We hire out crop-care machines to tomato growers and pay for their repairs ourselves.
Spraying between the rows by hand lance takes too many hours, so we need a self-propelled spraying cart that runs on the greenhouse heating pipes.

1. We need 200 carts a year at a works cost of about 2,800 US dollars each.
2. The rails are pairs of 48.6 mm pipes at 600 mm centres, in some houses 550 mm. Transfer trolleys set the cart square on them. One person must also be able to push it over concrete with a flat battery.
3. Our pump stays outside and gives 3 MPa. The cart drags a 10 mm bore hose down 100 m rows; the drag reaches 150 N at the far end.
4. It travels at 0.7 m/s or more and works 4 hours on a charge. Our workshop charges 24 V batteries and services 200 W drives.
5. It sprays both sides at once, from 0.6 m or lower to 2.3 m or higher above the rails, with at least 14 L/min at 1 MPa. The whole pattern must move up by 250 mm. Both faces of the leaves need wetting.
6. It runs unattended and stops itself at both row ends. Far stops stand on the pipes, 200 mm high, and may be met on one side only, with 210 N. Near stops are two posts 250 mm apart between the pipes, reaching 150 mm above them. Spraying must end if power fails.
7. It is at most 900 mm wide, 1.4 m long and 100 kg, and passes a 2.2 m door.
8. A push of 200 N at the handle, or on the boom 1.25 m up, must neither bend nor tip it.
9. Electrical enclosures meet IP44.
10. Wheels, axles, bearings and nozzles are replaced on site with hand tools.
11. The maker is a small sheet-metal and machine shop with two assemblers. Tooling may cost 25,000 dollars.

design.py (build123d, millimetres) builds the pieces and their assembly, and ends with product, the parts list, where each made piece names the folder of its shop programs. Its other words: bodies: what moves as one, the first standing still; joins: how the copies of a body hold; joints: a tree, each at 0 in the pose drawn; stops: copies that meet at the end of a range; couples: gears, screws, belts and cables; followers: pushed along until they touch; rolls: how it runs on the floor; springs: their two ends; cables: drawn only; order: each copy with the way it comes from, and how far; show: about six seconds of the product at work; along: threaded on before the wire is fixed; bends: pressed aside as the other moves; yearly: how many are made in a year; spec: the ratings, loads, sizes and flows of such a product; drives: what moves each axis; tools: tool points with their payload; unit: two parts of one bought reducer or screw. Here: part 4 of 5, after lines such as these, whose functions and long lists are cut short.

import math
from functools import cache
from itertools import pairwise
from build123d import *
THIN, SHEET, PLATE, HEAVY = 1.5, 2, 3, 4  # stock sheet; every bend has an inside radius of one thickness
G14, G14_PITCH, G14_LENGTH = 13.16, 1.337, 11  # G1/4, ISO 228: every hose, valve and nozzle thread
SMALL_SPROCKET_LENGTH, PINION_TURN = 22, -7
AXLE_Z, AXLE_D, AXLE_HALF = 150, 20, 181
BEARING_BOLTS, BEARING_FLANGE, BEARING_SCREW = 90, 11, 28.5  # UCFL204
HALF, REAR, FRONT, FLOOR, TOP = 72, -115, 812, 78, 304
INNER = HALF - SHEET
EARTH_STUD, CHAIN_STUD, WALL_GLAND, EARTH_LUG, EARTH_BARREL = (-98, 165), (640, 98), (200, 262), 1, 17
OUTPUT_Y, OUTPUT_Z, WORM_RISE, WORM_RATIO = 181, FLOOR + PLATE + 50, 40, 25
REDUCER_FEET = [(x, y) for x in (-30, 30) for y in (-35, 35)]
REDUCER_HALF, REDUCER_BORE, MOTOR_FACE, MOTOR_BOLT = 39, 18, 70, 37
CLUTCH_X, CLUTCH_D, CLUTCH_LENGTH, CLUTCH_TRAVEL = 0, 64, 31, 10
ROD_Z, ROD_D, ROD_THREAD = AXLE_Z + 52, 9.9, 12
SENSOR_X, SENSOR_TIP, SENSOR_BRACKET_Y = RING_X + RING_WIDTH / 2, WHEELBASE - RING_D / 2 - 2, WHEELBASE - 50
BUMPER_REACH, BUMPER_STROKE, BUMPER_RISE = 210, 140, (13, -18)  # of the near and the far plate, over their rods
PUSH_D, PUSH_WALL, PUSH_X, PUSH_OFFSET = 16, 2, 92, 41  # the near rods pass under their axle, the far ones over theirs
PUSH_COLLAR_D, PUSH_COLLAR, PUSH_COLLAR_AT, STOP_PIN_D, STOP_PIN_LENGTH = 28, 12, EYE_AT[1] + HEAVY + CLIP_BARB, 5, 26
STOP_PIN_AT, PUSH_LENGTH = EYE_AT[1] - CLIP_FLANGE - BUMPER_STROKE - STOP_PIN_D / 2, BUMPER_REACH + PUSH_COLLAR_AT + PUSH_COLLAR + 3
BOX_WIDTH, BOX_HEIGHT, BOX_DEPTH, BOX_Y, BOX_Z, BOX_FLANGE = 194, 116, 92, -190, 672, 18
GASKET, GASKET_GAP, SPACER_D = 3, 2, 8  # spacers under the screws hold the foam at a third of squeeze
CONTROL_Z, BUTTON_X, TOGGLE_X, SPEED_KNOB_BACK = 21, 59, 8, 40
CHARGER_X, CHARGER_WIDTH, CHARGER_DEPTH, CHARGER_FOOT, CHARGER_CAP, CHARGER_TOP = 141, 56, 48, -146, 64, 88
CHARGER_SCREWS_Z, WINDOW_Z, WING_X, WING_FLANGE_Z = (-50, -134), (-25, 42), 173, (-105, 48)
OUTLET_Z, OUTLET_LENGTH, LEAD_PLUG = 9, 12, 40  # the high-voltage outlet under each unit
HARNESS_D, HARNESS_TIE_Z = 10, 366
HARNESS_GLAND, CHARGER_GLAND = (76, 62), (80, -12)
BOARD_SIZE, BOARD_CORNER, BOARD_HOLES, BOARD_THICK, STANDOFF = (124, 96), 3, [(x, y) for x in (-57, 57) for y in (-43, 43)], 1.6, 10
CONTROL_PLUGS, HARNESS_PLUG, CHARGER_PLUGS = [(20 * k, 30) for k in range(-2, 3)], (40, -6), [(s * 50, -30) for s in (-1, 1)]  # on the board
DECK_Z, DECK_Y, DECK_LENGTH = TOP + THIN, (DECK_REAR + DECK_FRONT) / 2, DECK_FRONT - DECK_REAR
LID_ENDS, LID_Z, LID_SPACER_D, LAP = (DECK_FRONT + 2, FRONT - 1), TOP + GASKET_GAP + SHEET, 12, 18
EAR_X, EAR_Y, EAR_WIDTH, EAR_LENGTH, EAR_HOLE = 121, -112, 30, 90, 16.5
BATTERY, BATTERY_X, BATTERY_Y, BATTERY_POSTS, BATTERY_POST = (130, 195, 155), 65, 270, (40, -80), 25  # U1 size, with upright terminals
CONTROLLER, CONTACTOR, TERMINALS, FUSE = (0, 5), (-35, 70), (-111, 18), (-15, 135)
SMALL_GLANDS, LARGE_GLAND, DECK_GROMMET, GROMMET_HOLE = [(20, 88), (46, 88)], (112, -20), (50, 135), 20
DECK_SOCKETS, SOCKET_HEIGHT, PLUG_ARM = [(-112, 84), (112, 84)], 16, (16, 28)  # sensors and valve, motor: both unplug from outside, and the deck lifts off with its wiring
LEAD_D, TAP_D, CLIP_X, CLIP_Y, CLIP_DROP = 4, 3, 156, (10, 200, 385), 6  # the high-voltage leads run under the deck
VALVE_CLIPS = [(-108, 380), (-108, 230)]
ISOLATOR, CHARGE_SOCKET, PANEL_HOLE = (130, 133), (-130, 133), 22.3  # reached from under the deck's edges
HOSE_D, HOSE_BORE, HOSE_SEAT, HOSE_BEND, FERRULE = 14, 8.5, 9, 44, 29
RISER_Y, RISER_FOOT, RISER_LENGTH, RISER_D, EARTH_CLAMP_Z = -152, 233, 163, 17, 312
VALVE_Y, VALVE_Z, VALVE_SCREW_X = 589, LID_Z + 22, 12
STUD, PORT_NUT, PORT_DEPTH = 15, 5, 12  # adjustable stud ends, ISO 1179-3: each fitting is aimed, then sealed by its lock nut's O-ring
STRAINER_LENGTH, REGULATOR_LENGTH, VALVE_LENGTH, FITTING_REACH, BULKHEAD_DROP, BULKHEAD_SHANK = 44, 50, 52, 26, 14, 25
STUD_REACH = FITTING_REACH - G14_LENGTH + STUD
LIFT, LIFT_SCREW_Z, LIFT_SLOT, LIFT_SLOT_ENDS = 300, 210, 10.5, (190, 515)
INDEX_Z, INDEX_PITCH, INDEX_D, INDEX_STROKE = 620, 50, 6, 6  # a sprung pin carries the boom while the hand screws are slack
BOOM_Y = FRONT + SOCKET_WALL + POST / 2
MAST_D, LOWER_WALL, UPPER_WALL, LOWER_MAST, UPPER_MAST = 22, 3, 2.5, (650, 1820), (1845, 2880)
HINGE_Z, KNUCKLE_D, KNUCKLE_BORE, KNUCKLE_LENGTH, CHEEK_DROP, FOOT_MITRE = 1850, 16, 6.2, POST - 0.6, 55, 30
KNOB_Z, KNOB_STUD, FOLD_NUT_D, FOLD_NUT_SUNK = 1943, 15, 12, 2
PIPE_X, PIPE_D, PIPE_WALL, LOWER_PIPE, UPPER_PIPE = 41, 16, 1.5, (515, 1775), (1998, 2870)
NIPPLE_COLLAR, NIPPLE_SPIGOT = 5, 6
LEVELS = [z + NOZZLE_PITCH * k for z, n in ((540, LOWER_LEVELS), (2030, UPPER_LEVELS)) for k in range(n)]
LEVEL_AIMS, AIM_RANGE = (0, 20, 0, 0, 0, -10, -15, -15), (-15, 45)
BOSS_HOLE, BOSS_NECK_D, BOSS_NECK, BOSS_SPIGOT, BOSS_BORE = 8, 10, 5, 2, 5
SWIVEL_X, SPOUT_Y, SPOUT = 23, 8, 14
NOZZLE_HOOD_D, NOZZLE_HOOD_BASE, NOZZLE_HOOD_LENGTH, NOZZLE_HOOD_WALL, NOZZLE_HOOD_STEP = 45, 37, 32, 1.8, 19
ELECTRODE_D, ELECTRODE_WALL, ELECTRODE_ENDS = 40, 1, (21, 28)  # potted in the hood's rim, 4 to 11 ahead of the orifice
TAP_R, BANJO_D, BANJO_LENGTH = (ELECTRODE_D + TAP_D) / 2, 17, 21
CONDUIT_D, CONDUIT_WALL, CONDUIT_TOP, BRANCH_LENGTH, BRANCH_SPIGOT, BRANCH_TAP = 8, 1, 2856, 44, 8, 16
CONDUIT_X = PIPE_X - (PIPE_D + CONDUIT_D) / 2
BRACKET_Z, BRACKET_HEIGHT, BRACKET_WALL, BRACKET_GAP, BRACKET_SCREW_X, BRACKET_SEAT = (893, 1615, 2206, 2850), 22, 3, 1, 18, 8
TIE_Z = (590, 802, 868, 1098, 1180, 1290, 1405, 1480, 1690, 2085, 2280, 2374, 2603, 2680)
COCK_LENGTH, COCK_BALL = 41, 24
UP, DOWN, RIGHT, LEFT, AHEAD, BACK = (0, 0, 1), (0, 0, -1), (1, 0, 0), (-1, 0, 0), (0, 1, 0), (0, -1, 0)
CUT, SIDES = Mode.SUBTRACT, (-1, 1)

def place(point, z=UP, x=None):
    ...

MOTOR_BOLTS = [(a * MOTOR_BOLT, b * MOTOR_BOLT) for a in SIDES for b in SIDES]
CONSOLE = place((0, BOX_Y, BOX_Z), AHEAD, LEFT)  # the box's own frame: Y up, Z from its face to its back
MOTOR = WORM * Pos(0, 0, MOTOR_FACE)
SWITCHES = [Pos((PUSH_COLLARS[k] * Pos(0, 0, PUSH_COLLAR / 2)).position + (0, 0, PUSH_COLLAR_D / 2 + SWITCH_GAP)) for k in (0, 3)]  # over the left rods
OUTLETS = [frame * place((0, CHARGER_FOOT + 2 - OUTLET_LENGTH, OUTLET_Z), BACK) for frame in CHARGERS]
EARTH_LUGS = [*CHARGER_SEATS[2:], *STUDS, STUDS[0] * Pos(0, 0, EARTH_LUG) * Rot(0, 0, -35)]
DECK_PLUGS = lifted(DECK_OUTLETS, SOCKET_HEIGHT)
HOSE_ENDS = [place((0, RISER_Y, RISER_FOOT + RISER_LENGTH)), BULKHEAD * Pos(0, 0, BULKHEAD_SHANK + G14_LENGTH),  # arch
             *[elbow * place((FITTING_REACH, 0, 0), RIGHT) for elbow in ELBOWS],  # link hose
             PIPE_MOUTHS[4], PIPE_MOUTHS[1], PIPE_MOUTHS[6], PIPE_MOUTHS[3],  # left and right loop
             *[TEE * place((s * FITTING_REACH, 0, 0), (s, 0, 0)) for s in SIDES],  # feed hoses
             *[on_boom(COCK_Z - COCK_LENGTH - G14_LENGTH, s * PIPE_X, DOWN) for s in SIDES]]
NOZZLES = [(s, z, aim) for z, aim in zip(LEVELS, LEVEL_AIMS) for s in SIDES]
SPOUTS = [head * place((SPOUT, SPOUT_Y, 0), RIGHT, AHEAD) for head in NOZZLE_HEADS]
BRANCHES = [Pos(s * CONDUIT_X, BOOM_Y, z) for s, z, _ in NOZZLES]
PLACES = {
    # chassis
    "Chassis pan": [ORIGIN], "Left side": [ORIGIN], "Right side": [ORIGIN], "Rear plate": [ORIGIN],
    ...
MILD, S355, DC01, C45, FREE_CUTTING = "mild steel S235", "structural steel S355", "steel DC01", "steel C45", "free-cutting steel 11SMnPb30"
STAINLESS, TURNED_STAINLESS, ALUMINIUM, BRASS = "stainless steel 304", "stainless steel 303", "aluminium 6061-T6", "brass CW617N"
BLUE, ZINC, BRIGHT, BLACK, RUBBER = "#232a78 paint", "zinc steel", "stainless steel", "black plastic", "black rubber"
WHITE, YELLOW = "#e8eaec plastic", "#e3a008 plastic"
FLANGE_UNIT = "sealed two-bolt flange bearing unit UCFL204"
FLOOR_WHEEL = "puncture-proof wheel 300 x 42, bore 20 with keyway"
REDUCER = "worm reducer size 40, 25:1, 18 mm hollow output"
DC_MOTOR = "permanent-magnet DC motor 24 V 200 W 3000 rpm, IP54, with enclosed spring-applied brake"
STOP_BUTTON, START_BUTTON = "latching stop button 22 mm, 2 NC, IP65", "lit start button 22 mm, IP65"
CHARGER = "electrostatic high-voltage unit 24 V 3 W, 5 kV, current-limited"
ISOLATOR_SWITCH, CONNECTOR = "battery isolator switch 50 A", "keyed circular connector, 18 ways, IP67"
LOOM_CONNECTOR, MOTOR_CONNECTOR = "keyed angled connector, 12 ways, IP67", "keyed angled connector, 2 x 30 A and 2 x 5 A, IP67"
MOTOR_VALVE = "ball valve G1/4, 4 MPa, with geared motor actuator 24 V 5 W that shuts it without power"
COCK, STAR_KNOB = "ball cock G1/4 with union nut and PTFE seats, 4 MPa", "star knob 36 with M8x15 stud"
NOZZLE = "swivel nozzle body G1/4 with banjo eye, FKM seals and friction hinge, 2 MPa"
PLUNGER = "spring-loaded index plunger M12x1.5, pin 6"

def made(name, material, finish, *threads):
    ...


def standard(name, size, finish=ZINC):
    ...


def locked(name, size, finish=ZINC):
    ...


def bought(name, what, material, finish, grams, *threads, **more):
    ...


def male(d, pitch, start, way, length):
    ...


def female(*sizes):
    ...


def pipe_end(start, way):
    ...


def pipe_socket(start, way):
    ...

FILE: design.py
def stud_end(z, way):
    return male(G14, G14_PITCH, (0, 0, z), way, STUD)


def port(start, way):
    return female(G14, G14_PITCH, start, way, PORT_DEPTH)


def fitting_ends(*ways):
    return [pipe_end(tuple(Vector(way) * (FITTING_REACH - G14_LENGTH)), way) for way in ways]


PIECES = dict([
    made("Chassis pan", S355, BLUE),
    made("Left side", MILD, BLUE),
    made("Right side", MILD, BLUE),
    made("Rear plate", MILD, BLUE),
    made("Front lid", MILD, BLUE),
    made("Lid gasket", "foam", RUBBER),
    bought("Lid spacer", "spacer 6.4 x 12 x 2", STAINLESS, BRIGHT, 1.3),
    made("Bearing plate", MILD, BLUE),
    made("Mast socket", S355, BLUE),
    made("Sensor bracket", MILD, BLUE),
    made("Switch bracket", MILD, BLUE),
    bought("Weld nut", "hexagon weld nut DIN 929 M8", MILD, BLUE, 6, female(8, 1.25, (0, 0, 0), UP, 6.5)),
    standard("Side nut", "CLINCH M6"),
    standard("Rear nut", "CLINCH M6"),
    standard("Rear screw", "ISO7045 M6x10"),
    standard("Deck screw", "ISO4017 M6x10"),
    standard("Lid screw", "ISO4017 M6x12"),
    standard("Hatch nut", "CLINCH M6"),
    locked("Hatch screw", "ISO4017 M6x10"),
    bought("Earth lug", "crimp ring terminal M6, tinned", "copper", "tin", 1.5),
    standard("Earth bolt", "ISO4017 M6x10 stainless", BRIGHT),
    made("Axle", C45, ZINC),
    bought("Bearing housing", FLANGE_UNIT, "cast iron", ZINC, 330),
    bought("Bearing ring", FLANGE_UNIT, STAINLESS, BRIGHT, 110, female(6, 1, (0, 10, BEARING_SCREW), AHEAD, 5)),
    locked("Bearing set screw", "ISO4026 M6x6"),
    standard("Bearing bolt", "ISO4017 M10x25"),
    standard("Bearing nut", "ISO7040 M10"),
    made("Wheel hub", MILD, ZINC),
    made("Rail drum", DC01, ZINC),
    made("Drum web", DC01, ZINC),
    made("Tread", "rubber EPDM", RUBBER),
    bought("Wheel rim", FLOOR_WHEEL, "PP", "#d8c020 plastic", 430),
    bought("Tyre", FLOOR_WHEEL, "rubber", RUBBER, 750),
    made("Wheel cap", FREE_CUTTING, ZINC),
    locked("Wheel bolt", "ISO4017 M8x25"),
    bought("Wheel key", "parallel key DIN 6885 A 6x6x36", C45, BRIGHT, 10),
    bought("Hub pin", "stainless spring pin ISO 8752 6x30", "stainless spring steel 301", BRIGHT, 4),
    bought("Small sprocket", "sprocket 08B-1, 14 teeth, finished bore 20 with keyway", C45, "blackened steel", 210, female(6, 1, (0, 12.8, SMALL_SPROCKET_LENGTH - 6), AHEAD, 7)),
    locked("Sprocket set screw", "ISO4026 M6x8"),
    bought("Short key", "parallel key DIN 6885 A 6x6x18", C45, BRIGHT, 5),
    bought("Long key", "parallel key DIN 6885 A 6x6x36", C45, BRIGHT, 10),
    made("Clutch sprocket", C45, ZINC),
    bought("Sprocket bush", "sintered bronze bush ISO 2795 20x26x20", "sintered bronze", "bronze", 30),
    bought("Shaft collar", "shaft collar DIN 705 A 20", MILD, ZINC, 52, female(6, 1, (0, 10, 7), AHEAD, 6)),
    locked("Collar set screw", "ISO4026 M6x6"),
    made("Clutch sleeve", C45, ZINC),
    made("Clutch spring", STAINLESS, BRIGHT),
    bought("Dog pin", "half-length grooved pin ISO 8745 8x18", C45, ZINC, 7),
    made("Clutch guide", STAINLESS, BLUE),
    made("Clutch rod", TURNED_STAINLESS, BRIGHT),
    made("Shift disc", "brass C360", "brass"),
    bought("Disc pin", "stainless spring pin ISO 8752 3x16", "stainless spring steel 301", BRIGHT, 0.5),
    bought("Park pin", "stainless spring pin ISO 8752 3x16", "stainless spring steel 301", BRIGHT, 0.5),
    bought("Clutch knob", "mushroom knob 30 with M8 thread", "bakelite", BLACK, 12, female(8, 1.25, (0, 0, 0), UP, ROD_THREAD + 1)),
    bought("Drive chain", "roller chain 08B-1, 50 links with joining link", C45, ZINC, 440),
    bought("Link chain", "roller chain 08B-1, 126 links with joining link", C45, ZINC, 1100),
    bought("Reducer case", REDUCER, "aluminium A380", "#6f8cb0 paint", 1400, *[female(6, 1, (x, y, FLOOR + PLATE - OUTPUT_Z), UP, 14) for x, y in REDUCER_FEET],
           *[female(6, 1, (x, MOTOR_FACE, WORM_RISE + z), BACK, 10) for x, z in MOTOR_BOLTS]),
    bought("Worm wheel", REDUCER, "phosphor bronze", "bronze", 650),
    bought("Worm", REDUCER, C45, BRIGHT, 250),
    bought("Motor case", DC_MOTOR, MILD, "black paint", 2100),
    bought("Motor rotor", DC_MOTOR, MILD, BRIGHT, 1000),
    locked("Motor screw", "ISO4762 M6x16"),
    made("Output shaft", C45, "blackened steel"),
    bought("Output washer", "washer ISO 7094 M6", MILD, ZINC, 5),
    locked("Output bolt", "ISO4017 M6x16"),
    standard("Foot washer", "ISO7089 M6"),
    locked("Foot bolt", "ISO4017 M6x16"),
    made("Magnet ring", ALUMINIUM, "aluminium"),
    locked("Ring set screw", "ISO4026 M6x12"),
    standard("Magnet", "MAGNET 6x3"),
    bought("Hall sensor", "Hall sensor M12, 5 V, IP67", "brass C360", "chrome", 25, male(12, 1, (0, 0, 0), UP, 36)),
    standard("Sensor nut", "ISO4035 M12x1"),
    made("Bumper rod", STAINLESS, BRIGHT),
    made("Bumper eye", MILD, BLUE),
    bought("Clip bearing", "slit polymer clip bearing 16 x 18 for 4 mm plate", "acetal (POM)", BLACK, 1, flexible=True),
    bought("Rod collar", "shaft collar DIN 705 A 16", MILD, ZINC, 38, female(6, 1, (0, PUSH_D / 2, PUSH_COLLAR / 2), AHEAD, 6)),
    locked("Rod set screw", "ISO4026 M6x6"),
    bought("Rod plug", "ribbed tube plug 16", "LDPE", BLACK, 1),
    bought("Stop pin", "stainless spring pin ISO 8752 5x26", "stainless spring steel 301", BRIGHT, 2.5),
    made("Near bumper", S355, BLUE),
    made("Far bumper", S355, BLUE),
    made("Feeler", STAINLESS, "#8d9098 stainless steel"),
    standard("Feeler bolt", "ISO4017 M6x16 stainless", BRIGHT),
    standard("Feeler nut", "ISO7040 M6 stainless", BRIGHT),
    made("Bumper spring", STAINLESS, BRIGHT),
    bought("End switch", "inductive proximity sensor M12, flush, 4 mm, 24 V, NPN normally open, IP67", "brass C360", "chrome", 25, male(12, 1, (0, 0, 0), UP, 36)),
    standard("Switch nut", "ISO4035 M12x1"),
    made("Handle", MILD, BLUE),
    made("Cross plate", MILD, BLUE),
    made("Console foot", MILD, BLUE),
    made("Handle lug", S355, BLUE),
    bought("Handle plug", "ribbed tube plug 25", "LDPE", BLACK, 3),
    bought("Lug bolt", "toothed flange bolt DIN 6921 M8x16", MILD, ZINC, 15, male(8, 1.25, (0, 0, 0), DOWN, 16)),
    bought("Lug nut", "toothed flange nut DIN 6923 M8", MILD, ZINC, 7, female(8, 1.25, (0, 0, 0), UP, 8)),
    bought("Console bolt", "toothed flange bolt DIN 6921 M6x12", MILD, ZINC, 7, male(6, 1, (0, 0, 0), DOWN, 12)),
    standard("Foot nut", "CLINCH M6"),
    made("Console box", DC01, BLUE),
    made("Console side", DC01, BLUE),
    made("Switch panel", STAINLESS, BRIGHT),
    made("Console gasket", "foam", RUBBER),
    bought("Gasket spacer", "spacer 4.3 x 8 x 2", STAINLESS, BRIGHT, 0.6),
    made("Console back", MILD, BLUE),
    standard("Console screw", "ISO7045 M4x10"),
    standard("Console nut", "CLINCH M4"),
    standard("Standoff", "STANDOFF M3x10"),
    made("Logic board", "FR4", "green plastic"),
    standard("Board screw", "ISO7045 M3x6"),
    bought("Stop button", STOP_BUTTON, "PA6", BLACK, 30, male(22, 1.5, (0, 0, 0), DOWN, 16)),
    bought("Stop cap", STOP_BUTTON, "PC", "#e8121c plastic", 4),
    bought("Start button", START_BUTTON, "PA6", BLACK, 30, male(22, 1.5, (0, 0, 0), DOWN, 16)),
    bought("Start cap", START_BUTTON, "PC", "#6fe07a plastic", 4),
    bought("Button nut", "ring nut M22x1.5", "PA6", BLACK, 3, female(22, 1.5, (0, 0, 0), UP, 5)),
    bought("Toggle", "sealed miniature toggle switch, on-off-on, 28 V 3 A", MILD, "chrome", 5, male(6, 0.75, (0, 0, 0), UP, 8)),
    standard("Toggle nut", "ISO4035 M6x0.75"),
    bought("Speed pot", "sealed potentiometer 10k, 16 mm", MILD, ZINC, 12, male(7, 0.75, (0, 0, 0), UP, 7)),
    bought("Pot nut", "panel nut M7x0.75", "brass C360", "chrome", 1, female(7, 0.75, (0, 0, 0), UP, 2.5)),
    bought("Speed knob", "push-on knob for a knurled 6 mm shaft", "ABS", BLACK, 3),
    bought("Charger", CHARGER, "ABS", "#8f9ba3 plastic", 520, *[female(6, 1, (0, z, 0), UP, 12) for z in CHARGER_SCREWS_Z]),
    bought("Charger cap", CHARGER, "ABS", "#c4122c plastic", 25),
    bought("Charger switch", CHARGER, "rubber", RUBBER, 5),
    standard("Charger bolt", "ISO4017 M6x10"),
    bought("Lead plug", "sealed high-voltage plug 10 kV for 4 mm lead", "silicone", RUBBER, 6),
    standard("Console gland", "GLAND M12", BLACK),
    standard("Console gland nut", "ISO4035 M12x1.5"),
    standard("Harness gland", "GLAND M16", BLACK),
    standard("Harness gland nut", "ISO4035 M16x1.5"),
    made("Deck", DC01, BLUE),
    made("Deck ear", S355, BLUE),
    made("Lap strip", MILD, BLUE),
    made("Cover", "ABS", "#e6e3dd plastic"),
    made("Battery stop", MILD, BLUE),
    bought("Battery", "sealed lead-acid battery 12 V 35 Ah, U1", "ABS", "#2b2d30 plastic", 10800),
    made("Battery strap", MILD, ZINC),
    made("Strap pad", "foam", RUBBER),
    bought("Battery pad", "self-adhesive foam pad 28 x 12 x 3", "foam", RUBBER, 0.2),
    standard("Strap bolt", "ISO4017 M6x10"),
    standard("Strap nut", "CLINCH M6"),
    standard("Deck nut", "CLINCH M4"),
    standard("Cover nut", "CLINCH M5"),
    bought("Cover pad", "self-adhesive rubber washer 5.5 x 14 x 1.5", "rubber EPDM", RUBBER, 0.3),
    standard("Cover screw", "ISO7045 M5x10 stainless", BRIGHT),
    made("Drive hood", DC01, BLUE),
    made("Hood side", DC01, BLUE),
    made("Hood gasket", "foam", RUBBER),
    standard("Hood screw", "ISO7045 M4x10"),
    standard("Part screw", "ISO7045 M4x8"),
    bought("Motor controller", "reversing PWM motor controller 24 V, 15 A, 30 A peak", ALUMINIUM, "#3a5fa8 paint", 320),
    bought("Contactor", "contactor 24 V coil, 50 A", "PA6-GF30 V0", BLACK, 180),
    bought("Terminal strip", "plug-in terminal strip, 2 x 9 ways, with a 3 A fuse in the supply way", "PA6 V0", "#3c9a52 plastic", 50),
    bought("Fuse holder", "fuse holder with 30 A strip fuse", "PA6 V0", BLACK, 45),
    standard("Small gland", "GLAND M12", BLACK),
    standard("Small gland nut", "ISO4035 M12x1.5"),
    standard("Large gland", "GLAND M16", BLACK),
    standard("Large gland nut", "ISO4035 M16x1.5"),
    bought("Lead clip", "self-adhesive clip for 4 mm cable", "PA6", BLACK, 1),
    bought("Deck grommet", "rubber grommet 20 x 14 for 1.5 sheet", "rubber", RUBBER, 2),
    bought("Isolator", ISOLATOR_SWITCH, "PA6-GF30 V0", BLACK, 90, male(22, 1.5, (0, 0, 0), UP, 12)),
    bought("Isolator key", ISOLATOR_SWITCH, "PA6", "red plastic", 8),
    bought("Charge socket", "charging socket 24 V 5 A with cap and fuse, M22", "PA6 V0", BLACK, 25, male(22, 1.5, (0, 0, 0), DOWN, 16)),
    bought("Panel nut", "ring nut M22x1.5", "PA6", BLACK, 3, female(22, 1.5, (0, 0, 0), UP, 5)),
    bought("Harness socket", CONNECTOR, "PA6 V0", BLACK, 20, male(16, 1.5, (0, 0, 0), DOWN, 14)),
    bought("Harness plug", CONNECTOR, "PA6 V0", BLACK, 25),
    bought("Loom socket", LOOM_CONNECTOR, "PA6 V0", BLACK, 20, male(16, 1.5, (0, 0, 0), DOWN, 14)),
    bought("Loom plug", LOOM_CONNECTOR, "PA6 V0", BLACK, 25),
    bought("Motor socket", MOTOR_CONNECTOR, "PA6 V0", BLACK, 20, male(16, 1.5, (0, 0, 0), DOWN, 14)),
    bought("Motor plug", MOTOR_CONNECTOR, "PA6 V0", BLACK, 25),
    standard("Socket nut", "ISO4035 M16x1.5"),
    standard("Ear nut", "ISO4035 M16x1.5"),
    made("Riser", TURNED_STAINLESS, BRIGHT, pipe_end((0, 0, 0), UP), pipe_end((0, 0, RISER_LENGTH), DOWN)),
    bought("Earth clamp", "earth clip for 17 mm pipe, with screw terminal", BRASS, "brass", 14),
    made("Riser saddle", ALUMINIUM, "aluminium"),
    bought("Inlet swivel", "swivel coupling G1/4 with crimped tail for 10 mm spray hose", BRASS, "brass", 85, pipe_socket((0, 0, 0), DOWN)),
    made("Saddle cap", ALUMINIUM, "aluminium"),
    standard("Saddle screw", "ISO4762 M5x30 stainless", BRIGHT),
    standard("Saddle bolt", "ISO4762 M5x12 stainless", BRIGHT),
    made("Roller bracket", STAINLESS, BRIGHT),
    made("Hose roller", ALUMINIUM, "aluminium"),
    standard("Roller screw", "ISO4017 M5x12 stainless", BRIGHT),
    standard("Plate nut", "ISO7040 M5 stainless", BRIGHT),
    made("Roller axle", STAINLESS, BRIGHT),
    standard("Roller bolt", "ISO4017 M6x80 stainless", BRIGHT),
    standard("Roller nut", "ISO7040 M6 stainless", BRIGHT),
    bought("Bulkhead", "bulkhead elbow G1/4, M16 shank", STAINLESS, BRIGHT, 85, pipe_end((0, 0, BULKHEAD_SHANK), UP), male(16, 1.5, (0, 0, 0), UP, BULKHEAD_SHANK),
           pipe_end((FITTING_REACH - G14_LENGTH, 0, -BULKHEAD_DROP), RIGHT)),
    bought("Elbow", "adjustable stud elbow G1/4", BRASS, "brass", 45, stud_end(STUD_REACH, DOWN), *fitting_ends(RIGHT)),
    bought("Tee", "adjustable stud tee G1/4", BRASS, "brass", 55, stud_end(STUD_REACH, DOWN), *fitting_ends(RIGHT, LEFT)),
    bought("Strainer", "line strainer G1/4, 80 mesh, 4 MPa", BRASS, "brass", 210, stud_end(0, DOWN), port((0, 0, STRAINER_LENGTH), DOWN)),
    bought("Regulator", "pressure regulator G1/4 with gauge, 4 MPa in, set to 1 MPa, 20 L/min", BRASS, "brass", 380, stud_end(0, DOWN), port((0, 0, REGULATOR_LENGTH), DOWN)),
    bought("Port nut", "lock nut G1/4 with washer and FKM seal, ISO 1179-3", BRASS, "brass", 7, female(G14, G14_PITCH, (0, 0, 0), UP, PORT_NUT)),
    bought("Valve body", MOTOR_VALVE, STAINLESS, "#4a4f57 plastic", 380, *[port((0, s * VALVE_LENGTH / 2, 0), (0, -s, 0)) for s in SIDES],
           *[female(5, 0.8, (s * VALVE_SCREW_X, 0, LID_Z - VALVE_Z), UP, 10) for s in SIDES]),
    bought("Valve ball", MOTOR_VALVE, STAINLESS, BRIGHT, 25),
    standard("Valve screw", "ISO7045 M5x10 stainless", BRIGHT),
    bought("Hose end", "crimped hose end with G1/4 union nut and seal", BRASS, "brass", 32, pipe_socket((0, 0, 0), DOWN)),
    bought("Arch hose", "braided polyurethane spray hose 8.5 x 14, 4 MPa, arch length", "TPU", YELLOW, 40, flexible=True),
    bought("Link hose", "braided polyurethane spray hose 8.5 x 14, 4 MPa, link length", "TPU", YELLOW, 90, flexible=True),
    bought("Cock body", COCK, BRASS, "chrome", 70, pipe_end((0, 0, -COCK_LENGTH), DOWN)),
    bought("Cock nut", COCK, BRASS, "chrome", 20, pipe_socket((0, 0, 0), UP)),
    bought("Cock plug", COCK, BRASS, BLACK, 20),
    made("Post", S355, BLUE),
    locked("Lift screw", "ISO4762 M6x8 stainless", BRIGHT),
    bought("Lift nut", "hexagon weld nut DIN 929 M6", MILD, BLUE, 3, female(6, 1, (0, 0, 0), UP, 5)),
    bought("Star knob", STAR_KNOB, "PA6-GF30", BLACK, 25, male(8, 1.25, (0, 0, 0), UP, KNOB_STUD)),
    bought("Knob cap", STAR_KNOB, "PA6", "#f08a50 plastic", 1),
    bought("Index nut", "hexagon weld nut M12x1.5", MILD, BLUE, 8, female(12, 1.5, (0, 0, 0), UP, 6)),
    bought("Index body", PLUNGER, TURNED_STAINLESS, BRIGHT, 16, male(12, 1.5, (0, 0, 0), UP, 18)),
    bought("Index pin", PLUNGER, TURNED_STAINLESS, BLACK, 12),
    bought("Post buffer", "rubber buffer 28 x 28 x 50 with cross hole", "rubber", RUBBER, 42),
    bought("Buffer pin", "stainless spring pin ISO 8752 8x32", "stainless spring steel 301", BRIGHT, 7),
    made("Grip plate", S355, BLUE),
    locked("Grip bolt", "ISO4017 M6x12 stainless", BRIGHT),
    bought("Lift grip", "taper handle 22 x 65, M6 insert", "PA6-GF30", BLACK, 25, female(6, 1, (0, 0, 0), UP, 12)),
    made("Lower mast", STAINLESS, BRIGHT),
    made("Upper mast", STAINLESS, BRIGHT),
    bought("Mast plug", "ribbed tube plug 22", "LDPE", BLACK, 2),
    standard("Mast bolt", "ISO4017 M6x35 stainless", BRIGHT),
    standard("Mast nut", "ISO7040 M6 stainless", BRIGHT),
    made("Mast sleeve", STAINLESS, BRIGHT),
    bought("Sleeve pin", "stainless spring pin ISO 8752 6x28", "stainless spring steel 301", BRIGHT, 4),
    made("Hinge cheek", STAINLESS, BRIGHT),
    made("Hinge knuckle", STAINLESS, BRIGHT),
    standard("Hinge bolt", "ISO4017 M6x45 stainless", BRIGHT),
    standard("Hinge nut", "ISO7040 M6 stainless", BRIGHT),
    bought("Fold nut", "stainless round weld nut M8, 12 x 22", STAINLESS, BRIGHT, 11, female(8, 1.25, (0, 0, 0), UP, MAST_D)),
    made("Mast rib", STAINLESS, BRIGHT),
    bought("Mast clip", "double snap clip for two 22 mm tubes", "PA6", WHITE, 4, flexible=True),
    made("Lower pipe", STAINLESS, BRIGHT),
    made("Upper pipe", STAINLESS, BRIGHT),
    made("Pipe nipple", STAINLESS, BRIGHT, pipe_end((0, 0, NIPPLE_COLLAR), UP)),
    bought("Flush cap", "cap G1/4 with seal", BRASS, "brass", 16, pipe_socket((0, 0, 0), DOWN)),
    made("Conduit", "PVC", WHITE),
    made("Top conduit", "PVC", WHITE),
    bought("Branch", "potted high-voltage T-splice 10 kV, IP67, with 100 megohm in its tap", "silicone", RUBBER, 4),
    made("Pipe bracket", ALUMINIUM, "aluminium"),
    made("Bracket cap", ALUMINIUM, "aluminium"),
    standard("Bracket screw", "ISO4762 M4x16 stainless", BRIGHT),
    bought("Harness tie", "cable tie 4.8 x 200, UV-stable", "PA6", "green plastic", 1, flexible=True),
    bought("Cable tie", "cable tie 4.8 x 120, UV-stable", "PA6", BLACK, 1, flexible=True),
    made("Nozzle boss", STAINLESS, BRIGHT, pipe_end((0, 0, BOSS_NECK), UP)),
    bought("Nozzle body", NOZZLE, "PP-GF30", BLACK, 24),
    bought("Nozzle head", NOZZLE, "PP-GF30", BLACK, 20, pipe_end((SPOUT, SPOUT_Y, 0), RIGHT)),
    bought("Banjo cap", "banjo cap G1/4 with drip check and FKM seals, 2 MPa", "PP-GF30", BLACK, 7, pipe_socket((0, 0, -BANJO_LENGTH), UP)),
    made("Nozzle hood", "PBT-GF30", WHITE),
    made("Electrode", STAINLESS, BRIGHT),
    bought("Potting", "epoxy potting resin", "epoxy", WHITE, 2),
    bought("Nozzle tip", "hollow-cone nozzle cap G1/4, ceramic orifice, 1 L/min at 1 MPa, with strainer", "acetal (POM)", "#d9d6c8 plastic", 4, pipe_socket((0, 0, 0), UP)),
])


def named(piece, *numbers):
    return [f"{piece}-{n}" for n in numbers or range(1, len(PLACES[piece]) + 1)]


def every(*pieces):
    return [copy for piece in pieces for copy in named(piece)]


def share(pieces, k, of):
    """The k-th of so many equal shares of each piece's copies."""
    return [copy for piece in pieces for copy in named(piece)[k * len(PLACES[piece]) // of:(k + 1) * len(PLACES[piece]) // of]]


def spot(copy):
    piece, _, number = copy.rpartition("-")
    return PLACES[piece][int(number) - 1]


# ---------------------------------------------------------------- what moves as one, and what holds it together
ON_EACH_AXLE = ["Axle", "Bearing ring", "Bearing set screw", "Wheel hub", "Rail drum", "Drum web", "Tread", "Wheel rim", "Tyre", "Wheel cap", "Wheel bolt", "Wheel key", "Hub pin"]
ON_EACH_BUMPER = ["Bumper rod", "Rod collar", "Rod set screw", "Rod plug", "Stop pin"]
ON_BOTH_HALVES = every("Pipe nipple", "Conduit", "Branch", "Pipe bracket", "Bracket cap", "Bracket screw", "Cable tie", "Nozzle boss", "Nozzle body", "Banjo cap") + named("Hose end", 5, 6, 7, 8, 11, 12)
SPROCKET_SET = ["Small sprocket", "Sprocket set screw", "Short key"]
BODIES = {
    "frame": ["Chassis pan-1"],
    "near axle": [*share(ON_EACH_AXLE, 0, 2), *share(SPROCKET_SET, 0, 3), "Long key-1", *every("Shaft collar", "Collar set screw", "Clutch spring")],
    "free sprocket": every("Clutch sprocket", "Sprocket bush"),
    "far axle": [*share(ON_EACH_AXLE, 1, 2), *share(SPROCKET_SET, 1, 3), *every("Magnet ring", "Ring set screw", "Magnet")],
    "reducer output": [*share(SPROCKET_SET, 2, 3), "Long key-2", *every("Worm wheel", "Output shaft", "Output washer", "Output bolt")],
    "motor rotor": every("Motor rotor", "Worm"),
    "clutch sleeve": every("Clutch sleeve", "Dog pin"),
    "clutch knob": every("Clutch rod", "Shift disc", "Disc pin", "Park pin", "Clutch knob"),
    "near bumper": ["Near bumper-1", *share(ON_EACH_BUMPER, 0, 2)],
    "far bumper": [*every("Far bumper", "Feeler", "Feeler bolt", "Feeler nut"), *share(ON_EACH_BUMPER, 1, 2)],
    "hose roller": ["Hose roller-1"], "valve ball": ["Valve ball-1"],
    "boom": [*every("Post", "Lift screw", "Lift nut", "Grip plate", "Grip bolt", "Lift grip", "Lower mast", "Mast bolt", "Mast nut", "Mast sleeve", "Sleeve pin", "Hinge cheek", "Hinge bolt",
                    "Hinge nut", "Mast clip", "Lower pipe", "Cock body", "Cock nut"), *[copy for copy in ON_BOTH_HALVES if spot(copy).position.Z < HINGE_Z]],
    "upper boom": [*every("Upper mast", "Mast plug", "Hinge knuckle", "Fold nut", "Mast rib", "Upper pipe", "Flush cap", "Top conduit"), *[copy for copy in ON_BOTH_HALVES if spot(copy).position.Z > HINGE_Z]],
    **{name: [f"Star knob-{n}", f"Knob cap-{n}"] for n, name in enumerate(("hand screw 1", "hand screw 2", "fold screw"), 1)}, "index pin": ["Index pin-1"],
    **{f"cock {n}": [f"Cock plug-{n}"] for n in (1, 2)},
    **{f"nozzle {k + 1}": share(["Nozzle head", "Nozzle hood", "Electrode", "Potting", "Nozzle tip"], k, len(NOZZLES)) for k in range(len(NOZZLES))},
}


def joined(how, pieces, hosts):
    """Each copy to its host; the hosts take equal shares."""
    return [[copy, hosts[k * len(hosts) // len(pieces)], how] for k, copy in enumerate(pieces)]


SIDE_WALLS, PIPES = ["Left side-1", "Right side-1"], every("Lower pipe", "Upper pipe")


def boom_half(k, z):
    """The half and the number of the pipe on side k that reaches height z."""
    return "Lower" if z < HINGE_Z else "Upper", k % 2 + 1


def boom_body(z):
    return "boom" if z < HINGE_Z else "upper boom"


def conduit_at(k, z):
    """The highest conduit on side k that starts under z."""
    return [copy for copy in every("Conduit", "Top conduit")[k % 2::2] if spot(copy).position.Z < z][-1]


JOINS = [
    # MIG welds, before painting or plating; each side is seamed along the pan's whole edge, and the lap strip along the deck's
    *joined("weld", [*SIDE_WALLS, *every("Mast socket", "Sensor bracket")], ["Chassis pan-1"]),
    *joined("weld", every("Weld nut", "Index nut"), ["Mast socket-1"]), *joined("weld", every("Clutch guide", "Switch bracket"), ["Left side-1"]),

    *[[eye, SIDE_WALLS[spot(eye).position.X > 0], "weld"] for eye in named("Bumper eye")],
    *joined("weld", every("Handle lug", "Cross plate"), ["Handle-1"]), ["Console foot-1", "Console box-1", "weld"],
    *joined("weld", every("Deck ear", "Battery stop", "Lap strip"), ["Deck-1"]), *joined("weld", every("Grip plate", "Lift nut"), ["Post-1"]),
    *[join for piece, host in (("Rail drum", "Wheel hub"), ("Drum web", "Wheel hub"), ("Drum web", "Rail drum")) for join in joined("weld", named(piece), named(host))],
    # TIG welds on the bumpers, the boxes' seams, the mast and the spray pipes
    *joined("weld", named("Bumper rod"), every("Near bumper", "Far bumper")),
    *joined("weld", named("Console side"), ["Console box-1"]), *joined("weld", named("Hood side"), ["Drive hood-1"]),
    *joined("weld", every("Lower mast", "Hinge cheek"), ["Mast sleeve-1"]), *joined("weld", every("Hinge knuckle", "Fold nut", "Mast rib"), ["Upper mast-1"]),
    *joined("weld", named("Pipe nipple"), PIPES),
    *[[boss, "{} pipe-{}".format(*boom_half(k, NOZZLES[k][1])), "weld"] for k, boss in enumerate(named("Nozzle boss"))],
    # spring and grooved pins, ribbed and rubber plugs, the bush and the knurled shaft are sold oversize, and drawn as fitted
    *joined("press", named("Side nut"), SIDE_WALLS), *joined("press", named("Hatch nut"), ["Right side-1"]), *joined("press", named("Rear nut"), ["Chassis pan-1"]),
    *joined("press", every("Strap nut", "Deck nut", "Cover nut"), ["Deck-1"]),
    *joined("press", named("Foot nut"), ["Console foot-1"]), *joined("press", every("Console nut", "Standoff"), ["Console back-1"]),
    *joined("press", named("Hub pin"), named("Wheel hub")), *joined("press", named("Dog pin"), ["Clutch sleeve-1"]), *joined("press", named("Stop pin"), named("Bumper rod")),
    ["Sleeve pin-1", "Mast sleeve-1", "press"], ["Buffer pin-1", "Mast socket-1", "press"], ["Disc pin-1", "Shift disc-1", "press"], ["Park pin-1", "Clutch rod-1", "press"],
    *joined("press", named("Handle plug"), ["Handle-1"]), ["Mast plug-1", "Upper mast-1", "press"], *joined("press", named("Lead plug"), named("Charger")),
    *joined("press", named("Rod plug"), named("Bumper rod")), ["Sprocket bush-1", "Clutch sprocket-1", "press"], ["Speed knob-1", "Speed pot-1", "press"],
    *[[branch, conduit_at(k, NOZZLES[k][1] + BRANCH_LENGTH), "press"] for k, branch in enumerate(named("Branch"))],
    *joined("snap", named("Clip bearing"), named("Bumper eye")),
    *joined("overmould", named("Tread"), named("Rail drum")),  # cured on the primed drum
    *joined("glue", named("Magnet"), ["Magnet ring-1"]), ["Strap pad-1", "Battery strap-1", "glue"],
    *joined("glue", named("Battery pad"), every("Battery stop", "Battery strap")),
    *joined("glue", every("Lead clip", "Cover pad"), ["Deck-1"]), *joined("glue", named("Potting"), named("Nozzle hood")),
    # the other hose ends are crimped on the feed and loop hoses, which flex with the lift and the fold and stand among the cables
    *joined("crimp", named("Hose end", *range(1, 5)), every("Arch hose", "Link hose")),
    *joined("clamp", every("Saddle cap", "Earth clamp"), ["Riser-1"]), ["Mast clip-1", "Lower mast-1", "clamp"],
    *[[half, held, "clamp"] for k, z in enumerate(BRACKET_Z) for half in share(["Pipe bracket", "Bracket cap"], k, len(BRACKET_Z))
      for end in boom_half(k, z)[:1] for held in (f"{end} mast-1", *named(f"{end} pipe"))],
    *[[tie, held, "tie"] for k, tie in enumerate(named("Cable tie")) for held in ("{} pipe-{}".format(*boom_half(k, TIE_Z[k // 2])), conduit_at(k, TIE_Z[k // 2]))],
    ["Harness tie-1", "Handle-1", "tie"],
]


def joint(name, kind, on, copy, axis, **more):
    """A joint that moves the body of its name, about or along an axis through the copy's origin."""
    return {"name": name, "type": kind, "on": on, "moves": name, "at": tuple(spot(copy).position), "axis": axis, **more}


BOOM_FREE, FOLD_FREE = {"hand screw 1": 360, "hand screw 2": 360, "index pin": INDEX_STROKE}, 12 * 360
JOINTS = [
    joint("near axle", "hinge", "frame", "Axle-1", LEFT), joint("far axle", "hinge", "frame", "Axle-2", LEFT),
    joint("reducer output", "hinge", "frame", "Worm wheel-1", LEFT), joint("motor rotor", "hinge", "frame", "Worm-1", AHEAD),
    joint("clutch knob", "turn-slide", "frame", "Clutch rod-1", LEFT, range={"slide": [0, CLUTCH_TRAVEL], "turn": [0, 90]}, after={"clutch knob.slide": CLUTCH_TRAVEL}),
    joint("clutch sleeve", "slide", "near axle", "Clutch sleeve-1", LEFT, range=[0, CLUTCH_TRAVEL - 0.5]),
    joint("free sprocket", "hinge", "near axle", "Clutch sprocket-1", LEFT, after={"clutch knob.slide": CLUTCH_TRAVEL}, holds_by=["Dog pin-1", "Clutch sprocket-1"]),
    joint("near bumper", "slide", "frame", "Near bumper-1", AHEAD, range=[0, BUMPER_STROKE]), joint("far bumper", "slide", "frame", "Far bumper-1", BACK, range=[0, BUMPER_STROKE]),
    joint("hose roller", "hinge", "frame", "Hose roller-1", RIGHT), joint("valve ball", "hinge", "frame", "Valve ball-1", UP, range=[0, 90]),
    *[joint(f"hand screw {n}", "screw", "frame", f"Star knob-{n}", AHEAD, pitch=1.25, range=[0, 2700], comes_out=True) for n in (1, 2)],
    joint("index pin", "slide", "frame", "Index pin-1", AHEAD, range=[0, INDEX_STROKE], holds_by=["Index body-1", "Index pin-1"]),
    joint("boom", "slide", "frame", "Post-1", UP, range=[0, LIFT], after=BOOM_FREE, holds_by=["Star knob-2", "Post-1"]),
    joint("upper boom", "hinge", "boom", "Hinge knuckle-1", LEFT, range=[0, 180], after={"fold screw": FOLD_FREE}, holds_by=["Star knob-3", "Mast sleeve-1"]),
    joint("fold screw", "screw", "upper boom", "Star knob-3", BACK, pitch=1.25, range=[0, FOLD_FREE], comes_out=True),
    *[joint(f"cock {n}", "hinge", "boom", f"Cock plug-{n}", AHEAD, range=[0, 90], holds_by=[f"Cock body-{n}", f"Cock plug-{n}"]) for n in (1, 2)],
    *[joint(f"nozzle {n}", "hinge", boom_body(z), f"Nozzle head-{n}", (0, -s, 0), range=[end - aim for end in AIM_RANGE], holds_by=[f"Nozzle body-{n}", f"Nozzle head-{n}"])
      for n, (s, z, aim) in enumerate(NOZZLES, 1)],
]


# ---------------------------------------------------------------- cables
def cable(d, finish, *points):
    """Each point is (place, direction), with the body's name after them where that isn't the frame."""
    return {"d": d, "finish": finish, "through": [[body[0] if body else "frame", at, tuple(Vector(way).normalized())] for at, way, *body in points]}


def through_gland(at):
    return [((*at, TOP - 26), UP), ((*at, DECK_Z + 10), UP)]


def end_of(frame, *point):
    return tuple((frame * Pos(*point)).position)


def out_of(frame, z, body="frame", way=1):
    """A point on the frame's axis, heading along it (or into it, if way is -1)."""
    return end_of(frame, 0, 0, z), tuple(Plane(frame).z_dir * way), body


def at_lug(k, way=1):
    return out_of(EARTH_LUGS[k] * place((0, 0, 2.5), RIGHT), EARTH_BARREL, way=way)


def into_plug(k, across=0, up=0):
    """The last points of a cable that comes from the far end into an angled plug under the deck."""
    return [(end_of(DECK_PLUGS[k], PLUG_ARM[1] + ahead, across, PLUG_ARM[0] - up), BACK) for ahead in (15, 0)]


def on_the_boom(s, *points):
    """Points ((x, y, z), direction) beside the mast, for the right side or mirrored for the left."""
    return [((s * x, BOOM_Y + y, z), (s * u, v, w), boom_body(z)) for (x, y, z), (u, v, w) in points]


def in_console(x, y, z):
    return tuple((CONSOLE * Pos(-x, y, z)).position)


def high_voltage_leads(k):
    """On side k: from the unit to the lowest branch, from branch to branch, and from each branch to its electrode."""
    s, end = SIDES[k], BRANCH_LENGTH / 2 + BRANCH_SPIGOT
    feed = [out_of(OUTLETS[k], LEAD_PLUG), ((s * 120, -88, 420), (-s * 0.2, 0, -1)), ((s * 142, -92, 330), DOWN), ((s * 142, -55, 286), AHEAD),
            *[((s * CLIP_X, y, TOP - CLIP_DROP), AHEAD) for y in CLIP_Y], ((s * 176, 520, 235), (0, 3, -1)), ((s * 172, FRONT - 10, 228), (-s, 4, 1)),  # slack for the lift
            *on_the_boom(s, ((120, 26, 330), (-1, 0, 2)), ((58, 26, 440), (-1, -0.2, 1.5)), ((CONDUIT_X, 12, 490), (0, -1, 1.2)), ((CONDUIT_X, 0, LEVELS[0] - end), UP))]
    loop = [((CONDUIT_X, 0, 1830), UP), ((30, -14, 1868), (1, 0, 2)), ((92, 70, 1880), (1, 2, -1)), ((108, 100, 1815), DOWN), ((84, 70, 1765), (-1, -2, 0)), ((60, 42, 1815), UP),
            ((58, 30, 1890), UP), ((26, 18, 1950), UP), ((CONDUIT_X, 0, 1985), UP)]
    lengths = [on_the_boom(s, ((CONDUIT_X, 0, a + end), UP), *(loop if a < HINGE_Z < b else []), ((CONDUIT_X, 0, b - end), UP)) for a, b in pairwise(LEVELS)]
    taps = [[(end_of(BRANCHES[n], 0, BRANCH_TAP, 0), AHEAD, boom_body(NOZZLES[n][1])), (end_of(BRANCHES[n], s * 24, 38, 0), (s, 0, 0), boom_body(NOZZLES[n][1])),
             *[out_of(SPOUTS[n] * Pos(TAP_R, 0, 0), z, f"nozzle {n + 1}") for z in (NOZZLE_HOOD_STEP - 8, ELECTRODE_ENDS[0] + 4)]] for n in range(k, len(NOZZLES), 2)]
    return [cable(LEAD_D, RUBBER, *points) for points in (feed, *lengths)] + [cable(TAP_D, RUBBER, *points) for points in taps]


def boom_hoses(k):
    """On side k: the feed hose, whose slack for the lift hangs behind the mast, and the loop round the fold."""
    s = SIDES[k]
    feed = [out_of(HOSE_ENDS[8 + k], FERRULE), ((s * 112, 612, 326), (2 * s, -2, -0.5)), ((s * 146, 580, 275), DOWN), ((s * 140, FRONT - 20, 230), (-s, 4, 0)),
            *on_the_boom(s, ((84, 22, 250), (-3, 0, 2)), ((44, 6, 330), UP)), out_of(HOSE_ENDS[10 + k], FERRULE, "boom", -1)]
    loop = on_the_boom(s, ((48, 22, 1870), (1, 2, 1.5)), ((72, 75, 1878), (1, 2, -1)), ((88, 108, 1822), DOWN), ((85, 60, 1776), BACK), ((74, 10, 1830), (-1, -0.5, 4)), ((52, -4, 1905), (-1, 0, 3)))
    return [cable(HOSE_D, YELLOW, *feed), cable(HOSE_D, YELLOW, out_of(HOSE_ENDS[5 + 2 * k], FERRULE, "boom"), *loop, out_of(HOSE_ENDS[4 + 2 * k], FERRULE, "upper boom", -1))]


POST_Y, POST_Z, FUSE_Z = BATTERY_Y + BATTERY_POSTS[1] - 3, DECK_Z + BATTERY[2] + BATTERY_POST / 2, DECK_Z + 17
OUTER_POST, INNER_POST, BOARD_FACE = BATTERY_X + BATTERY_POSTS[0], BATTERY_X - BATTERY_POSTS[0], BOX_DEPTH + GASKET_GAP + SHEET - STANDOFF - BOARD_THICK
PLUG_FACE = BOARD_FACE - 2
CONTROL_TERMINALS = [((-BUTTON_X, CONTROL_Z, 40.5), AHEAD), ((-TOGGLE_X, CONTROL_Z, 19.5), AHEAD), ((0, BOX_HEIGHT / 2 - THIN - 10, SPEED_KNOB_BACK), DOWN),
                     ((TOGGLE_X, CONTROL_Z, 19.5), AHEAD), ((BUTTON_X, CONTROL_Z, 40.5), AHEAD)]
RED_WIRE, GREY_WIRE, GREEN = "red plastic", "grey plastic", "#3fa535 plastic"
STRIP_Z, STUD_Z = DECK_Z + 16, DECK_Z + 44  # tops of the terminal strip, and of the contactor's and the isolator's studs
# 24 V power: two 12 V 35 Ah batteries, 30 A fuse, isolator, contactor, PWM controller (15 A, 30 A peak), motor (11 A, 28 A peak); 4 mm2.
# 24 V control, 2 A: from the contactor's input through the terminal strip's 3 A fuse and the harness to the logic board, which makes 5 V, 50 mA;
# its minus returns through the control cable. The board stops the cart and shuts the valve on a stall or a low battery.
# Stop button: one NC contact breaks the coil rail (contactor 0.2 A, brake 0.4 A, valve 0.2 A, high-voltage units 0.25 A), each switched by a MOSFET of the board.
# Board inputs: both end switches and the Hall sensor (loom plug, terminal strip, harness); buttons, toggles and speed knob (leads in the console). The valve shares the loom plug.
# 5 kV, 0.6 mA a side: unit, plug, lead, potted branches, and a tap to each potted electrode. A damaged tap draws 0.05 mA through its resistor, and the others work on.
# Earth, 2.5 mm2: each unit's return bolt to a stud on the chassis, the left stud to the riser and so the liquid, and a chain from the chassis to the floor.
# The lugs' seats are masked from the paint; toothed bolts bond the handle and the console.
# Board outputs PWM and direction reach the controller through harness and control cable; the brake's pair runs on in the motor cable.
CABLES = [
    cable(4.5, RED_WIRE, ((-OUTER_POST, POST_Y, POST_Z), BACK), ((-OUTER_POST, 150, 440), DOWN), ((-90, 137, 352), (1, 0, -2)), ((FUSE[0] - 31, FUSE[1], FUSE_Z), RIGHT)),
    cable(4.5, RED_WIRE, ((8 - INNER_POST, POST_Y + 3, POST_Z), RIGHT), ((INNER_POST - 8, POST_Y + 3, POST_Z), RIGHT)),
    cable(4.5, RED_WIRE, ((FUSE[0] + 31, FUSE[1] + 9, FUSE_Z), RIGHT), ((75, 146, 345), (3, 0, 1)), ((ISOLATOR[0] - 16, ISOLATOR[1], STUD_Z - 4), RIGHT)),
    cable(4.5, RED_WIRE, ((ISOLATOR[0] + 11, ISOLATOR[1], STUD_Z), UP), ((100, 126, 385), LEFT), ((47, 133, 330), DOWN), ((47, 133, TOP - 8), DOWN), ((32, 110, 254), (-1, -2, 0)),
          *through_gland(SMALL_GLANDS[0]), ((14, 84, 350), (-1, -0.5, 2)), ((-8, 75, 368), LEFT), ((CONTACTOR[0] + 11, CONTACTOR[1], STUD_Z), DOWN)),
    cable(4.5, RED_WIRE, ((CONTACTOR[0] - 16, CONTACTOR[1], STUD_Z - 4), LEFT), ((-78, 52, 338), BACK), ((CONTROLLER[0] - 55, 28, DECK_Z + 20), RIGHT)),
    cable(4.5, BLACK, ((OUTER_POST, POST_Y, POST_Z), BACK), ((90, 150, 440), (-1, -0.5, -2)), ((53, 137, 345), DOWN), ((53, 137, TOP - 8), DOWN), ((50, 112, 254), BACK),
          *through_gland(SMALL_GLANDS[1]), ((46, 66, 342), BACK), ((46, CONTROLLER[1] + 33, DECK_Z + 20), BACK)),
    cable(3, RED_WIRE, ((CHARGE_SOCKET[0], CHARGE_SOCKET[1] - 4, TOP + 26), UP), ((-90, 122, 365), RIGHT), ((-15, 126, 356), RIGHT), ((FUSE[0] + 24, 130, DECK_Z + 24), DOWN)),  # charging, plus
    cable(3, BLACK, ((CHARGE_SOCKET[0], CHARGE_SOCKET[1] + 4, TOP + 26), UP), ((-70, 160, 410), (3, 0, 1)), ((50, 164, 455), (3, 0, 1)), ((OUTER_POST - 8, POST_Y + 3, POST_Z), RIGHT)),  # charging, minus
    cable(9, BLACK, (end_of(MOTOR, 0, 48, 132), UP), ((0, 345, 258), BACK), ((8, 250, WALL_GLAND[1]), (0.3, -1, 0)), ((INNER - 12, *WALL_GLAND), RIGHT), ((HALF + 26, *WALL_GLAND), RIGHT),
          ((128, 168, 258), BACK), *into_plug(1)),  # motor and brake
    cable(9, BLACK, ((*DECK_SOCKETS[1], TOP + 14), UP), ((102, 56, 352), (-1, -2, 0)), ((CONTROLLER[0] + 55, 26, DECK_Z + 18), (-3, -1, -1))),
    cable(5, GREY_WIRE, ((TERMINALS[0], TERMINALS[1] - 28, STRIP_Z), UP), ((-85, -14, 342), RIGHT), ((CONTROLLER[0] - 55, -14, DECK_Z + 20), RIGHT)),  # control
    cable(4, GREY_WIRE, ((TERMINALS[0] + 10, TERMINALS[1] + 24, DECK_Z + 7), RIGHT), ((CONTACTOR[0] - 22, CONTACTOR[1] - 14, DECK_Z + 16), RIGHT)),  # coil and control supply
    cable(4, GREY_WIRE, out_of(SWITCHES[0], 42), ((-96, 160, 222), (0, 1, 2)), ((-108, 158, 262), (0, -1, 1)), *into_plug(0, 2.2, -2.2)),
    cable(4, GREY_WIRE, out_of(SWITCHES[1], 42), ((-92, FRONT - 265, 280), BACK), ((-96, 230, 282), BACK), *into_plug(0, 2.2, 2.2)),
    cable(4, GREY_WIRE, ((SENSOR_X, SENSOR_TIP - 42, AXLE_Z), BACK), ((-20, 460, 190), UP), ((-24, 410, 250), BACK), ((-26, 240, WALL_GLAND[1]), BACK), ((12 - INNER, *WALL_GLAND), LEFT),
          ((-HALF - 23, *WALL_GLAND), LEFT), ((-116, 178, 266), BACK), *into_plug(0, -2.2, -2.2)),
    cable(4, GREY_WIRE, ((-30, VALVE_Y, VALVE_Z + 56), LEFT), ((-100, 545, 350), (-1, -3, -3)), ((-110, 470, 292), BACK), *[((*at, TOP - CLIP_DROP), BACK) for at in VALVE_CLIPS],
          *into_plug(0, -2.2, 2.2)),
    cable(7, GREY_WIRE, ((*DECK_SOCKETS[0], TOP + 14), UP), ((TERMINALS[0], 60, 352), BACK), ((TERMINALS[0], TERMINALS[1] + 14, STRIP_Z), DOWN)),  # sensors and valve
    cable(HARNESS_D, RUBBER, (in_console(*HARNESS_PLUG, PLUG_FACE - 3), (3, -2, -1)), (in_console(HARNESS_GLAND[0], -49, HARNESS_GLAND[1]), DOWN),
          (in_console(HARNESS_GLAND[0], -84, HARNESS_GLAND[1]), DOWN), ((92, -92, 528), (1, 1, -2)), ((114, -90, 470), (0.3, -0.3, -2)), ((EAR_X, EAR_Y, 385), DOWN), ((EAR_X, EAR_Y, TOP + 54), DOWN)),
    cable(HARNESS_D, RUBBER, ((EAR_X, EAR_Y, TOP - 14), DOWN), ((EAR_X - 4, -66, 236), AHEAD), *through_gland(LARGE_GLAND),
          ((70, -12, 360), LEFT), ((-70, 4, 360), LEFT), ((TERMINALS[0], TERMINALS[1] - 10, STRIP_Z), DOWN)),
    *[cable(3, GREY_WIRE, (in_console(*control), way), (in_console(*plug, PLUG_FACE), AHEAD)) for (control, way), plug in zip(CONTROL_TERMINALS, CONTROL_PLUGS)],
    *[cable(4, RUBBER, (in_console(*plug, PLUG_FACE), BACK), (in_console(s * 65, -22, PLUG_FACE - 30), (2 * s, 0, 1)),
            (in_console(s * CHARGER_GLAND[0], CHARGER_GLAND[1], BOARD_FACE), AHEAD), (in_console(s * CHARGER_GLAND[0], CHARGER_GLAND[1], BOX_DEPTH + 27), AHEAD),
            (in_console(s * (CHARGER_X - CHARGER_WIDTH / 2 + 1), CHARGER_GLAND[1], BOX_DEPTH + 46), (s, 0, 0))) for s, plug in zip(SIDES, CHARGER_PLUGS)],  # supply of the high-voltage units
    *high_voltage_leads(0), *high_voltage_leads(1), *boom_hoses(0), *boom_hoses(1),
    *[cable(3, BLACK, at_lug(k), ((s * 130, -86, 490), (-s, 0.6, -1)), ((s * 96, -78, 450), (-s, 0, -1)), ((s * 74, -86, 390), DOWN), ((s * 76.5, -98, 290), DOWN), at_lug(2 + k, -1))
      for k, s in enumerate(SIDES)],  # earth: the units' returns
    cable(3, BLACK, ((0, RISER_Y + RISER_D, EARTH_CLAMP_Z), AHEAD), ((-30, -112, 310), LEFT), ((-66, -112, 313), LEFT), ((-78, -112, 298), DOWN), ((-77, -112, 205), DOWN), at_lug(5, -1)),  # earth: the liquid
    cable(4, BRIGHT, at_lug(4), ((HALF - 4, 625, 30), (-0.3, -1, -2)), ((55, 570, 2), BACK), ((50, 480, 2), BACK)),  # the earth chain, long enough to drag when the cart is on the rails
    cable(15, GREEN, ((0, RISER_Y, RISER_FOOT - 62), DOWN), ((2, RISER_Y - 4, 95), DOWN), ((14, -260, 9), BACK), ((60, -620, 8), (0.2, -1, 0))),  # supply hose from the pump
]


# ---------------------------------------------------------------- order of assembly
def put(chosen, travel=0, way=None):
    """Steps that bring copies in, each from its own +Z (-Z, if the travel is negative) unless a way is given; a piece's name stands for all its copies."""
    ways = {}
    for copy in named(chosen) if isinstance(chosen, str) else chosen:
        ways.setdefault(way or tuple(round(v, 4) + 0 for v in Plane(spot(copy)).z_dir * math.copysign(1, travel)), []).append(copy)
    return [{"put": some, "from": way, "travel": abs(travel)} for way, some in ways.items()]


def led(chosen, *path):
    return [{"put": chosen, "path": path}]


def laid(piece, how):
    return [{"put": named(piece), "in_place": how}]


def group(name, steps, *path):
    return [{"group": name, "steps": steps}, {"put": ["@" + name], "path": path}]


def first(*chosen):
    return [{"put": chosen}]


def each(*steps):
    """Several pieces in turn, as (name or copies, travel)."""
    return [step for chosen, travel in steps for step in put(chosen, travel)]


def wheel_set(k):
    hub, drum, web, tread, wheel_key, rim, tyre, cap, bolt = share(["Wheel hub", "Rail drum", "Drum web", "Tread", "Wheel key", "Wheel rim", "Tyre", "Wheel cap", "Wheel bolt"], k, 4)
    steps = [*first(hub), *each(([drum], 130), ([web], 80), ([tread], 130), ([wheel_key], 20), ([rim, tyre], 70), ([cap], 20), ([bolt], 30))]
    return group(f"wheel set {k + 1}", steps, (SIDES[k % 2] * 120, 0, 0))


def boom_steps(half, nozzles, ties):
    """Pipes, leads, brackets and nozzles of the lower or the upper boom."""
    steps, end = [], ("Lower", "Upper")[half]
    for k in range(2):
        pipe, branches = f"{end} pipe-{k + 1}", named("Branch", *nozzles[k::2])
        welded = [*first(pipe), *each((share(["Pipe nipple"], PIPES.index(pipe), 4), 20), (named("Nozzle boss", *nozzles[k::2]), 20))]
        string = sorted({*branches, *[conduit_at(k, spot(branch).position.Z + BRANCH_LENGTH) for branch in branches]}, key=lambda copy: spot(copy).position.Z)
        steps += [*group(f"{end.lower()} lead {k + 1}", [*first(string[0]), *each(*[([copy], 20) for copy in string[1:]])], (0, 60, 0)),
                  *group(f"{end.lower()} pipe {k + 1}", welded, (SIDES[k] * 60, 0, 0))]
    steps += [*put(share(["Pipe bracket"], half, 2), 40, AHEAD), *put(share(["Bracket cap"], half, 2), 40, BACK), *put(share(["Bracket screw"], half, 2), 30)]
    for n in nozzles:
        steps += put([f"Nozzle body-{n}", f"Nozzle head-{n}"], 60, BACK)
    steps += put(named("Banjo cap", *nozzles), 30)
    for n in nozzles:
        potted = [*first(f"Nozzle hood-{n}"), *put([f"Electrode-{n}"], 20), {"put": [f"Potting-{n}"], "in_place": "poured"}]
        steps += group(f"hood {n}", potted, tuple(Plane(SPOUTS[n - 1]).z_dir * 30))
    return steps + put(named("Nozzle tip", *nozzles), 40) + [{"put": named("Cable tie", *ties), "in_place": "tied"}]


def bearing_steps(k):
    return [*put(share(["Bearing housing", "Bearing ring"], k, 4), 30), *put(share(["Bearing bolt"], k, 4), 40), *put(share(["Bearing nut"], k, 4), 20)]


def side_steps(k):
    return [*first(SIDE_WALLS[k]), *put(share(["Side nut"], k, 2), 15), *put([eye for eye in named("Bumper eye") if (spot(eye).position.X > 0) == k], 30, (SIDES[k], 0, 0))]


def bumper_steps(k, plate):
    welded = [*first(plate), *put(share(["Bumper rod"], k, 2), 20)]
    feeler = each(("Feeler", 30), ("Feeler bolt", 20), ("Feeler nut", 30)) if k else []
    return group(f"bumper {k + 1}", [*welded, *feeler, *put(share(["Bumper spring"], k, 2), PUSH_LENGTH + 10)], (0, SIDES[k] * (PUSH_LENGTH - BUMPER_REACH + 10), 0))


def valve_train():
    """Each fitting is screwed in with its lock nut while the valve is on the bench, where all have room to turn."""
    return [step for n, (piece, way) in enumerate((("Regulator", -1), ("Strainer", -1), ("Elbow", -1), ("Tee", 1)), 1)
            for step in group(piece.lower(), [*first(f"{piece}-1"), *put([f"Port nut-{n}"], -20)], (0, 20 * way, 0))]


LOWER_TIES = 2 * sum(z < LOWER_PIPE[1] for z in TIE_Z)
OUT_OF_BOX = (0, 0, 280)
ORDER = [
    # chassis weldment
    *first("Chassis pan-1"), *each(("Rear nut", 15), ("Sensor bracket", 260)),
    *group("left side", [*side_steps(0), *put("Clutch guide", 30, RIGHT), *put("Switch bracket", 30)], (-90, 0, 0)),
    *group("right side", [*side_steps(1), *put("Hatch nut", 15)], (60, 0, 0)),
    *put("Mast socket", 40, AHEAD), *each(("Weld nut", 15), ("Index nut", 15)),
    # the left bearings first; each axle is built on the bench, goes in through its hatch, and gets its right bearing on the plate
    *bearing_steps(0), *bearing_steps(2),
    *group("near axle", [*first("Axle-1"), *put(["Long key-1"], 15), *group("clutch sleeve", [*first("Clutch sleeve-1"), *put("Dog pin", 25)], (220, 0, 0)),
                         *group("clutch sprocket", [*first("Clutch sprocket-1"), *put("Sprocket bush", 30, LEFT)], (170, 0, 0)), *each(("Shaft collar", 150), ("Collar set screw", 20)),
                         *each(("Clutch spring", -200), (["Short key-1"], 15), (["Small sprocket-1"], -160), (["Sprocket set screw-1"], 20))], (320, 0, 0)),
    *group("far axle", [*first("Axle-2"), *put(["Short key-2"], 15), *each((["Small sprocket-2"], -160), (["Sprocket set screw-2"], 20)),
                        *group("magnet ring", [*first("Magnet ring-1"), *put("Magnet", 15)], (230, 0, 0)), *put("Ring set screw", 30)], (320, 0, 0)),
    *[step for k in range(2) for step in group(f"bearing plate {k + 1}", [*first(f"Bearing plate-{k + 1}"), *bearing_steps(2 * k + 1)], (140, 0, 0))],
    *put("Hatch screw", 20), *[step for k, screw in enumerate(named("Bearing set screw")) for step in led([screw], (0, 0, 12), (SIDES[k % 2] * 100, 0, 0))],
    # clutch shifter and Hall sensor
    *put("Shift disc", 140, UP), *group("clutch rod", [*first("Clutch rod-1"), *each(("Park pin", 30), ("Clutch knob", 20))], (-120, 0, 0)), *put("Disc pin", 130),
    *led(["Sensor nut-1"], OUT_OF_BOX), *led(["Hall sensor-1"], (0, -50, 0), OUT_OF_BOX), *led(["Sensor nut-2"], (0, -25, 0), OUT_OF_BOX),
    # motor, reducer and chains
    *group("gearmotor", [*first("Reducer case-1", "Worm wheel-1", "Worm-1"), *put(every("Motor case", "Motor rotor"), 40), *put("Motor screw", 200),
                         *group("output shaft", [*first("Output shaft-1"), *put(["Long key-2", "Short key-3"], 15)], (100, 0, 0)),
                         *each((["Small sprocket-3"], 30), (["Sprocket set screw-3"], 20), ("Output washer", 15), ("Output bolt", 25))], OUT_OF_BOX),
    *each(("Foot washer", 10), ("Foot bolt", 25)), *laid("Drive chain", "wound"), *laid("Link chain", "wound"),
    *each((["Small gland-3", "Large gland-2"], 15), (["Small gland nut-3", "Large gland nut-2"], 20)),
    # bumpers, handle and inlet
    *put(named("Switch nut", 1, 3), 40, LEFT), *led(named("End switch"), (0, 0, 20), (-40, 0, 0)), *led(named("Switch nut", 2, 4), (0, 0, 30), (-40, 0, 0)),
    *put("Clip bearing", -20), *bumper_steps(0, "Near bumper-1"), *bumper_steps(1, "Far bumper-1"),
    *each(("Stop pin", 40), ("Rod collar", 30), ("Rod set screw", 20), ("Rod plug", 20), (named("Earth lug", 3, 4, 5), 20), (["Earth lug-6"], 20), ("Earth bolt", 20)),
    *group("handle", [*first("Handle-1"), *put("Cross plate", 40), *put("Handle lug", 30, AHEAD), *put("Handle plug", 20)], (0, -120, 0)),
    *put("Lug nut", 120, UP), *put("Lug bolt", 30),
    *group("inlet", [*first("Rear plate-1"), *each(("Roller bracket", 20), ("Roller screw", 20), ("Plate nut", 20)),
                     *group("roller", [*first("Hose roller-1"), *put("Roller axle", 80)], (0, -40, 0)), *each(("Roller bolt", 90), ("Roller nut", 20), ("Riser saddle", 20), ("Saddle bolt", 25)),
                     *group("riser", [*first("Riser-1"), *each(("Earth clamp", 100), ("Inlet swivel", 20)), *put(["Hose end-1"], 20)], (0, -40, 0)), *each(("Saddle cap", 20), ("Saddle screw", 60))], (0, -120, 0)),
    *put("Rear screw", 25),
    *[step for k in range(4) for step in wheel_set(k)], *put("Hub pin", 40),
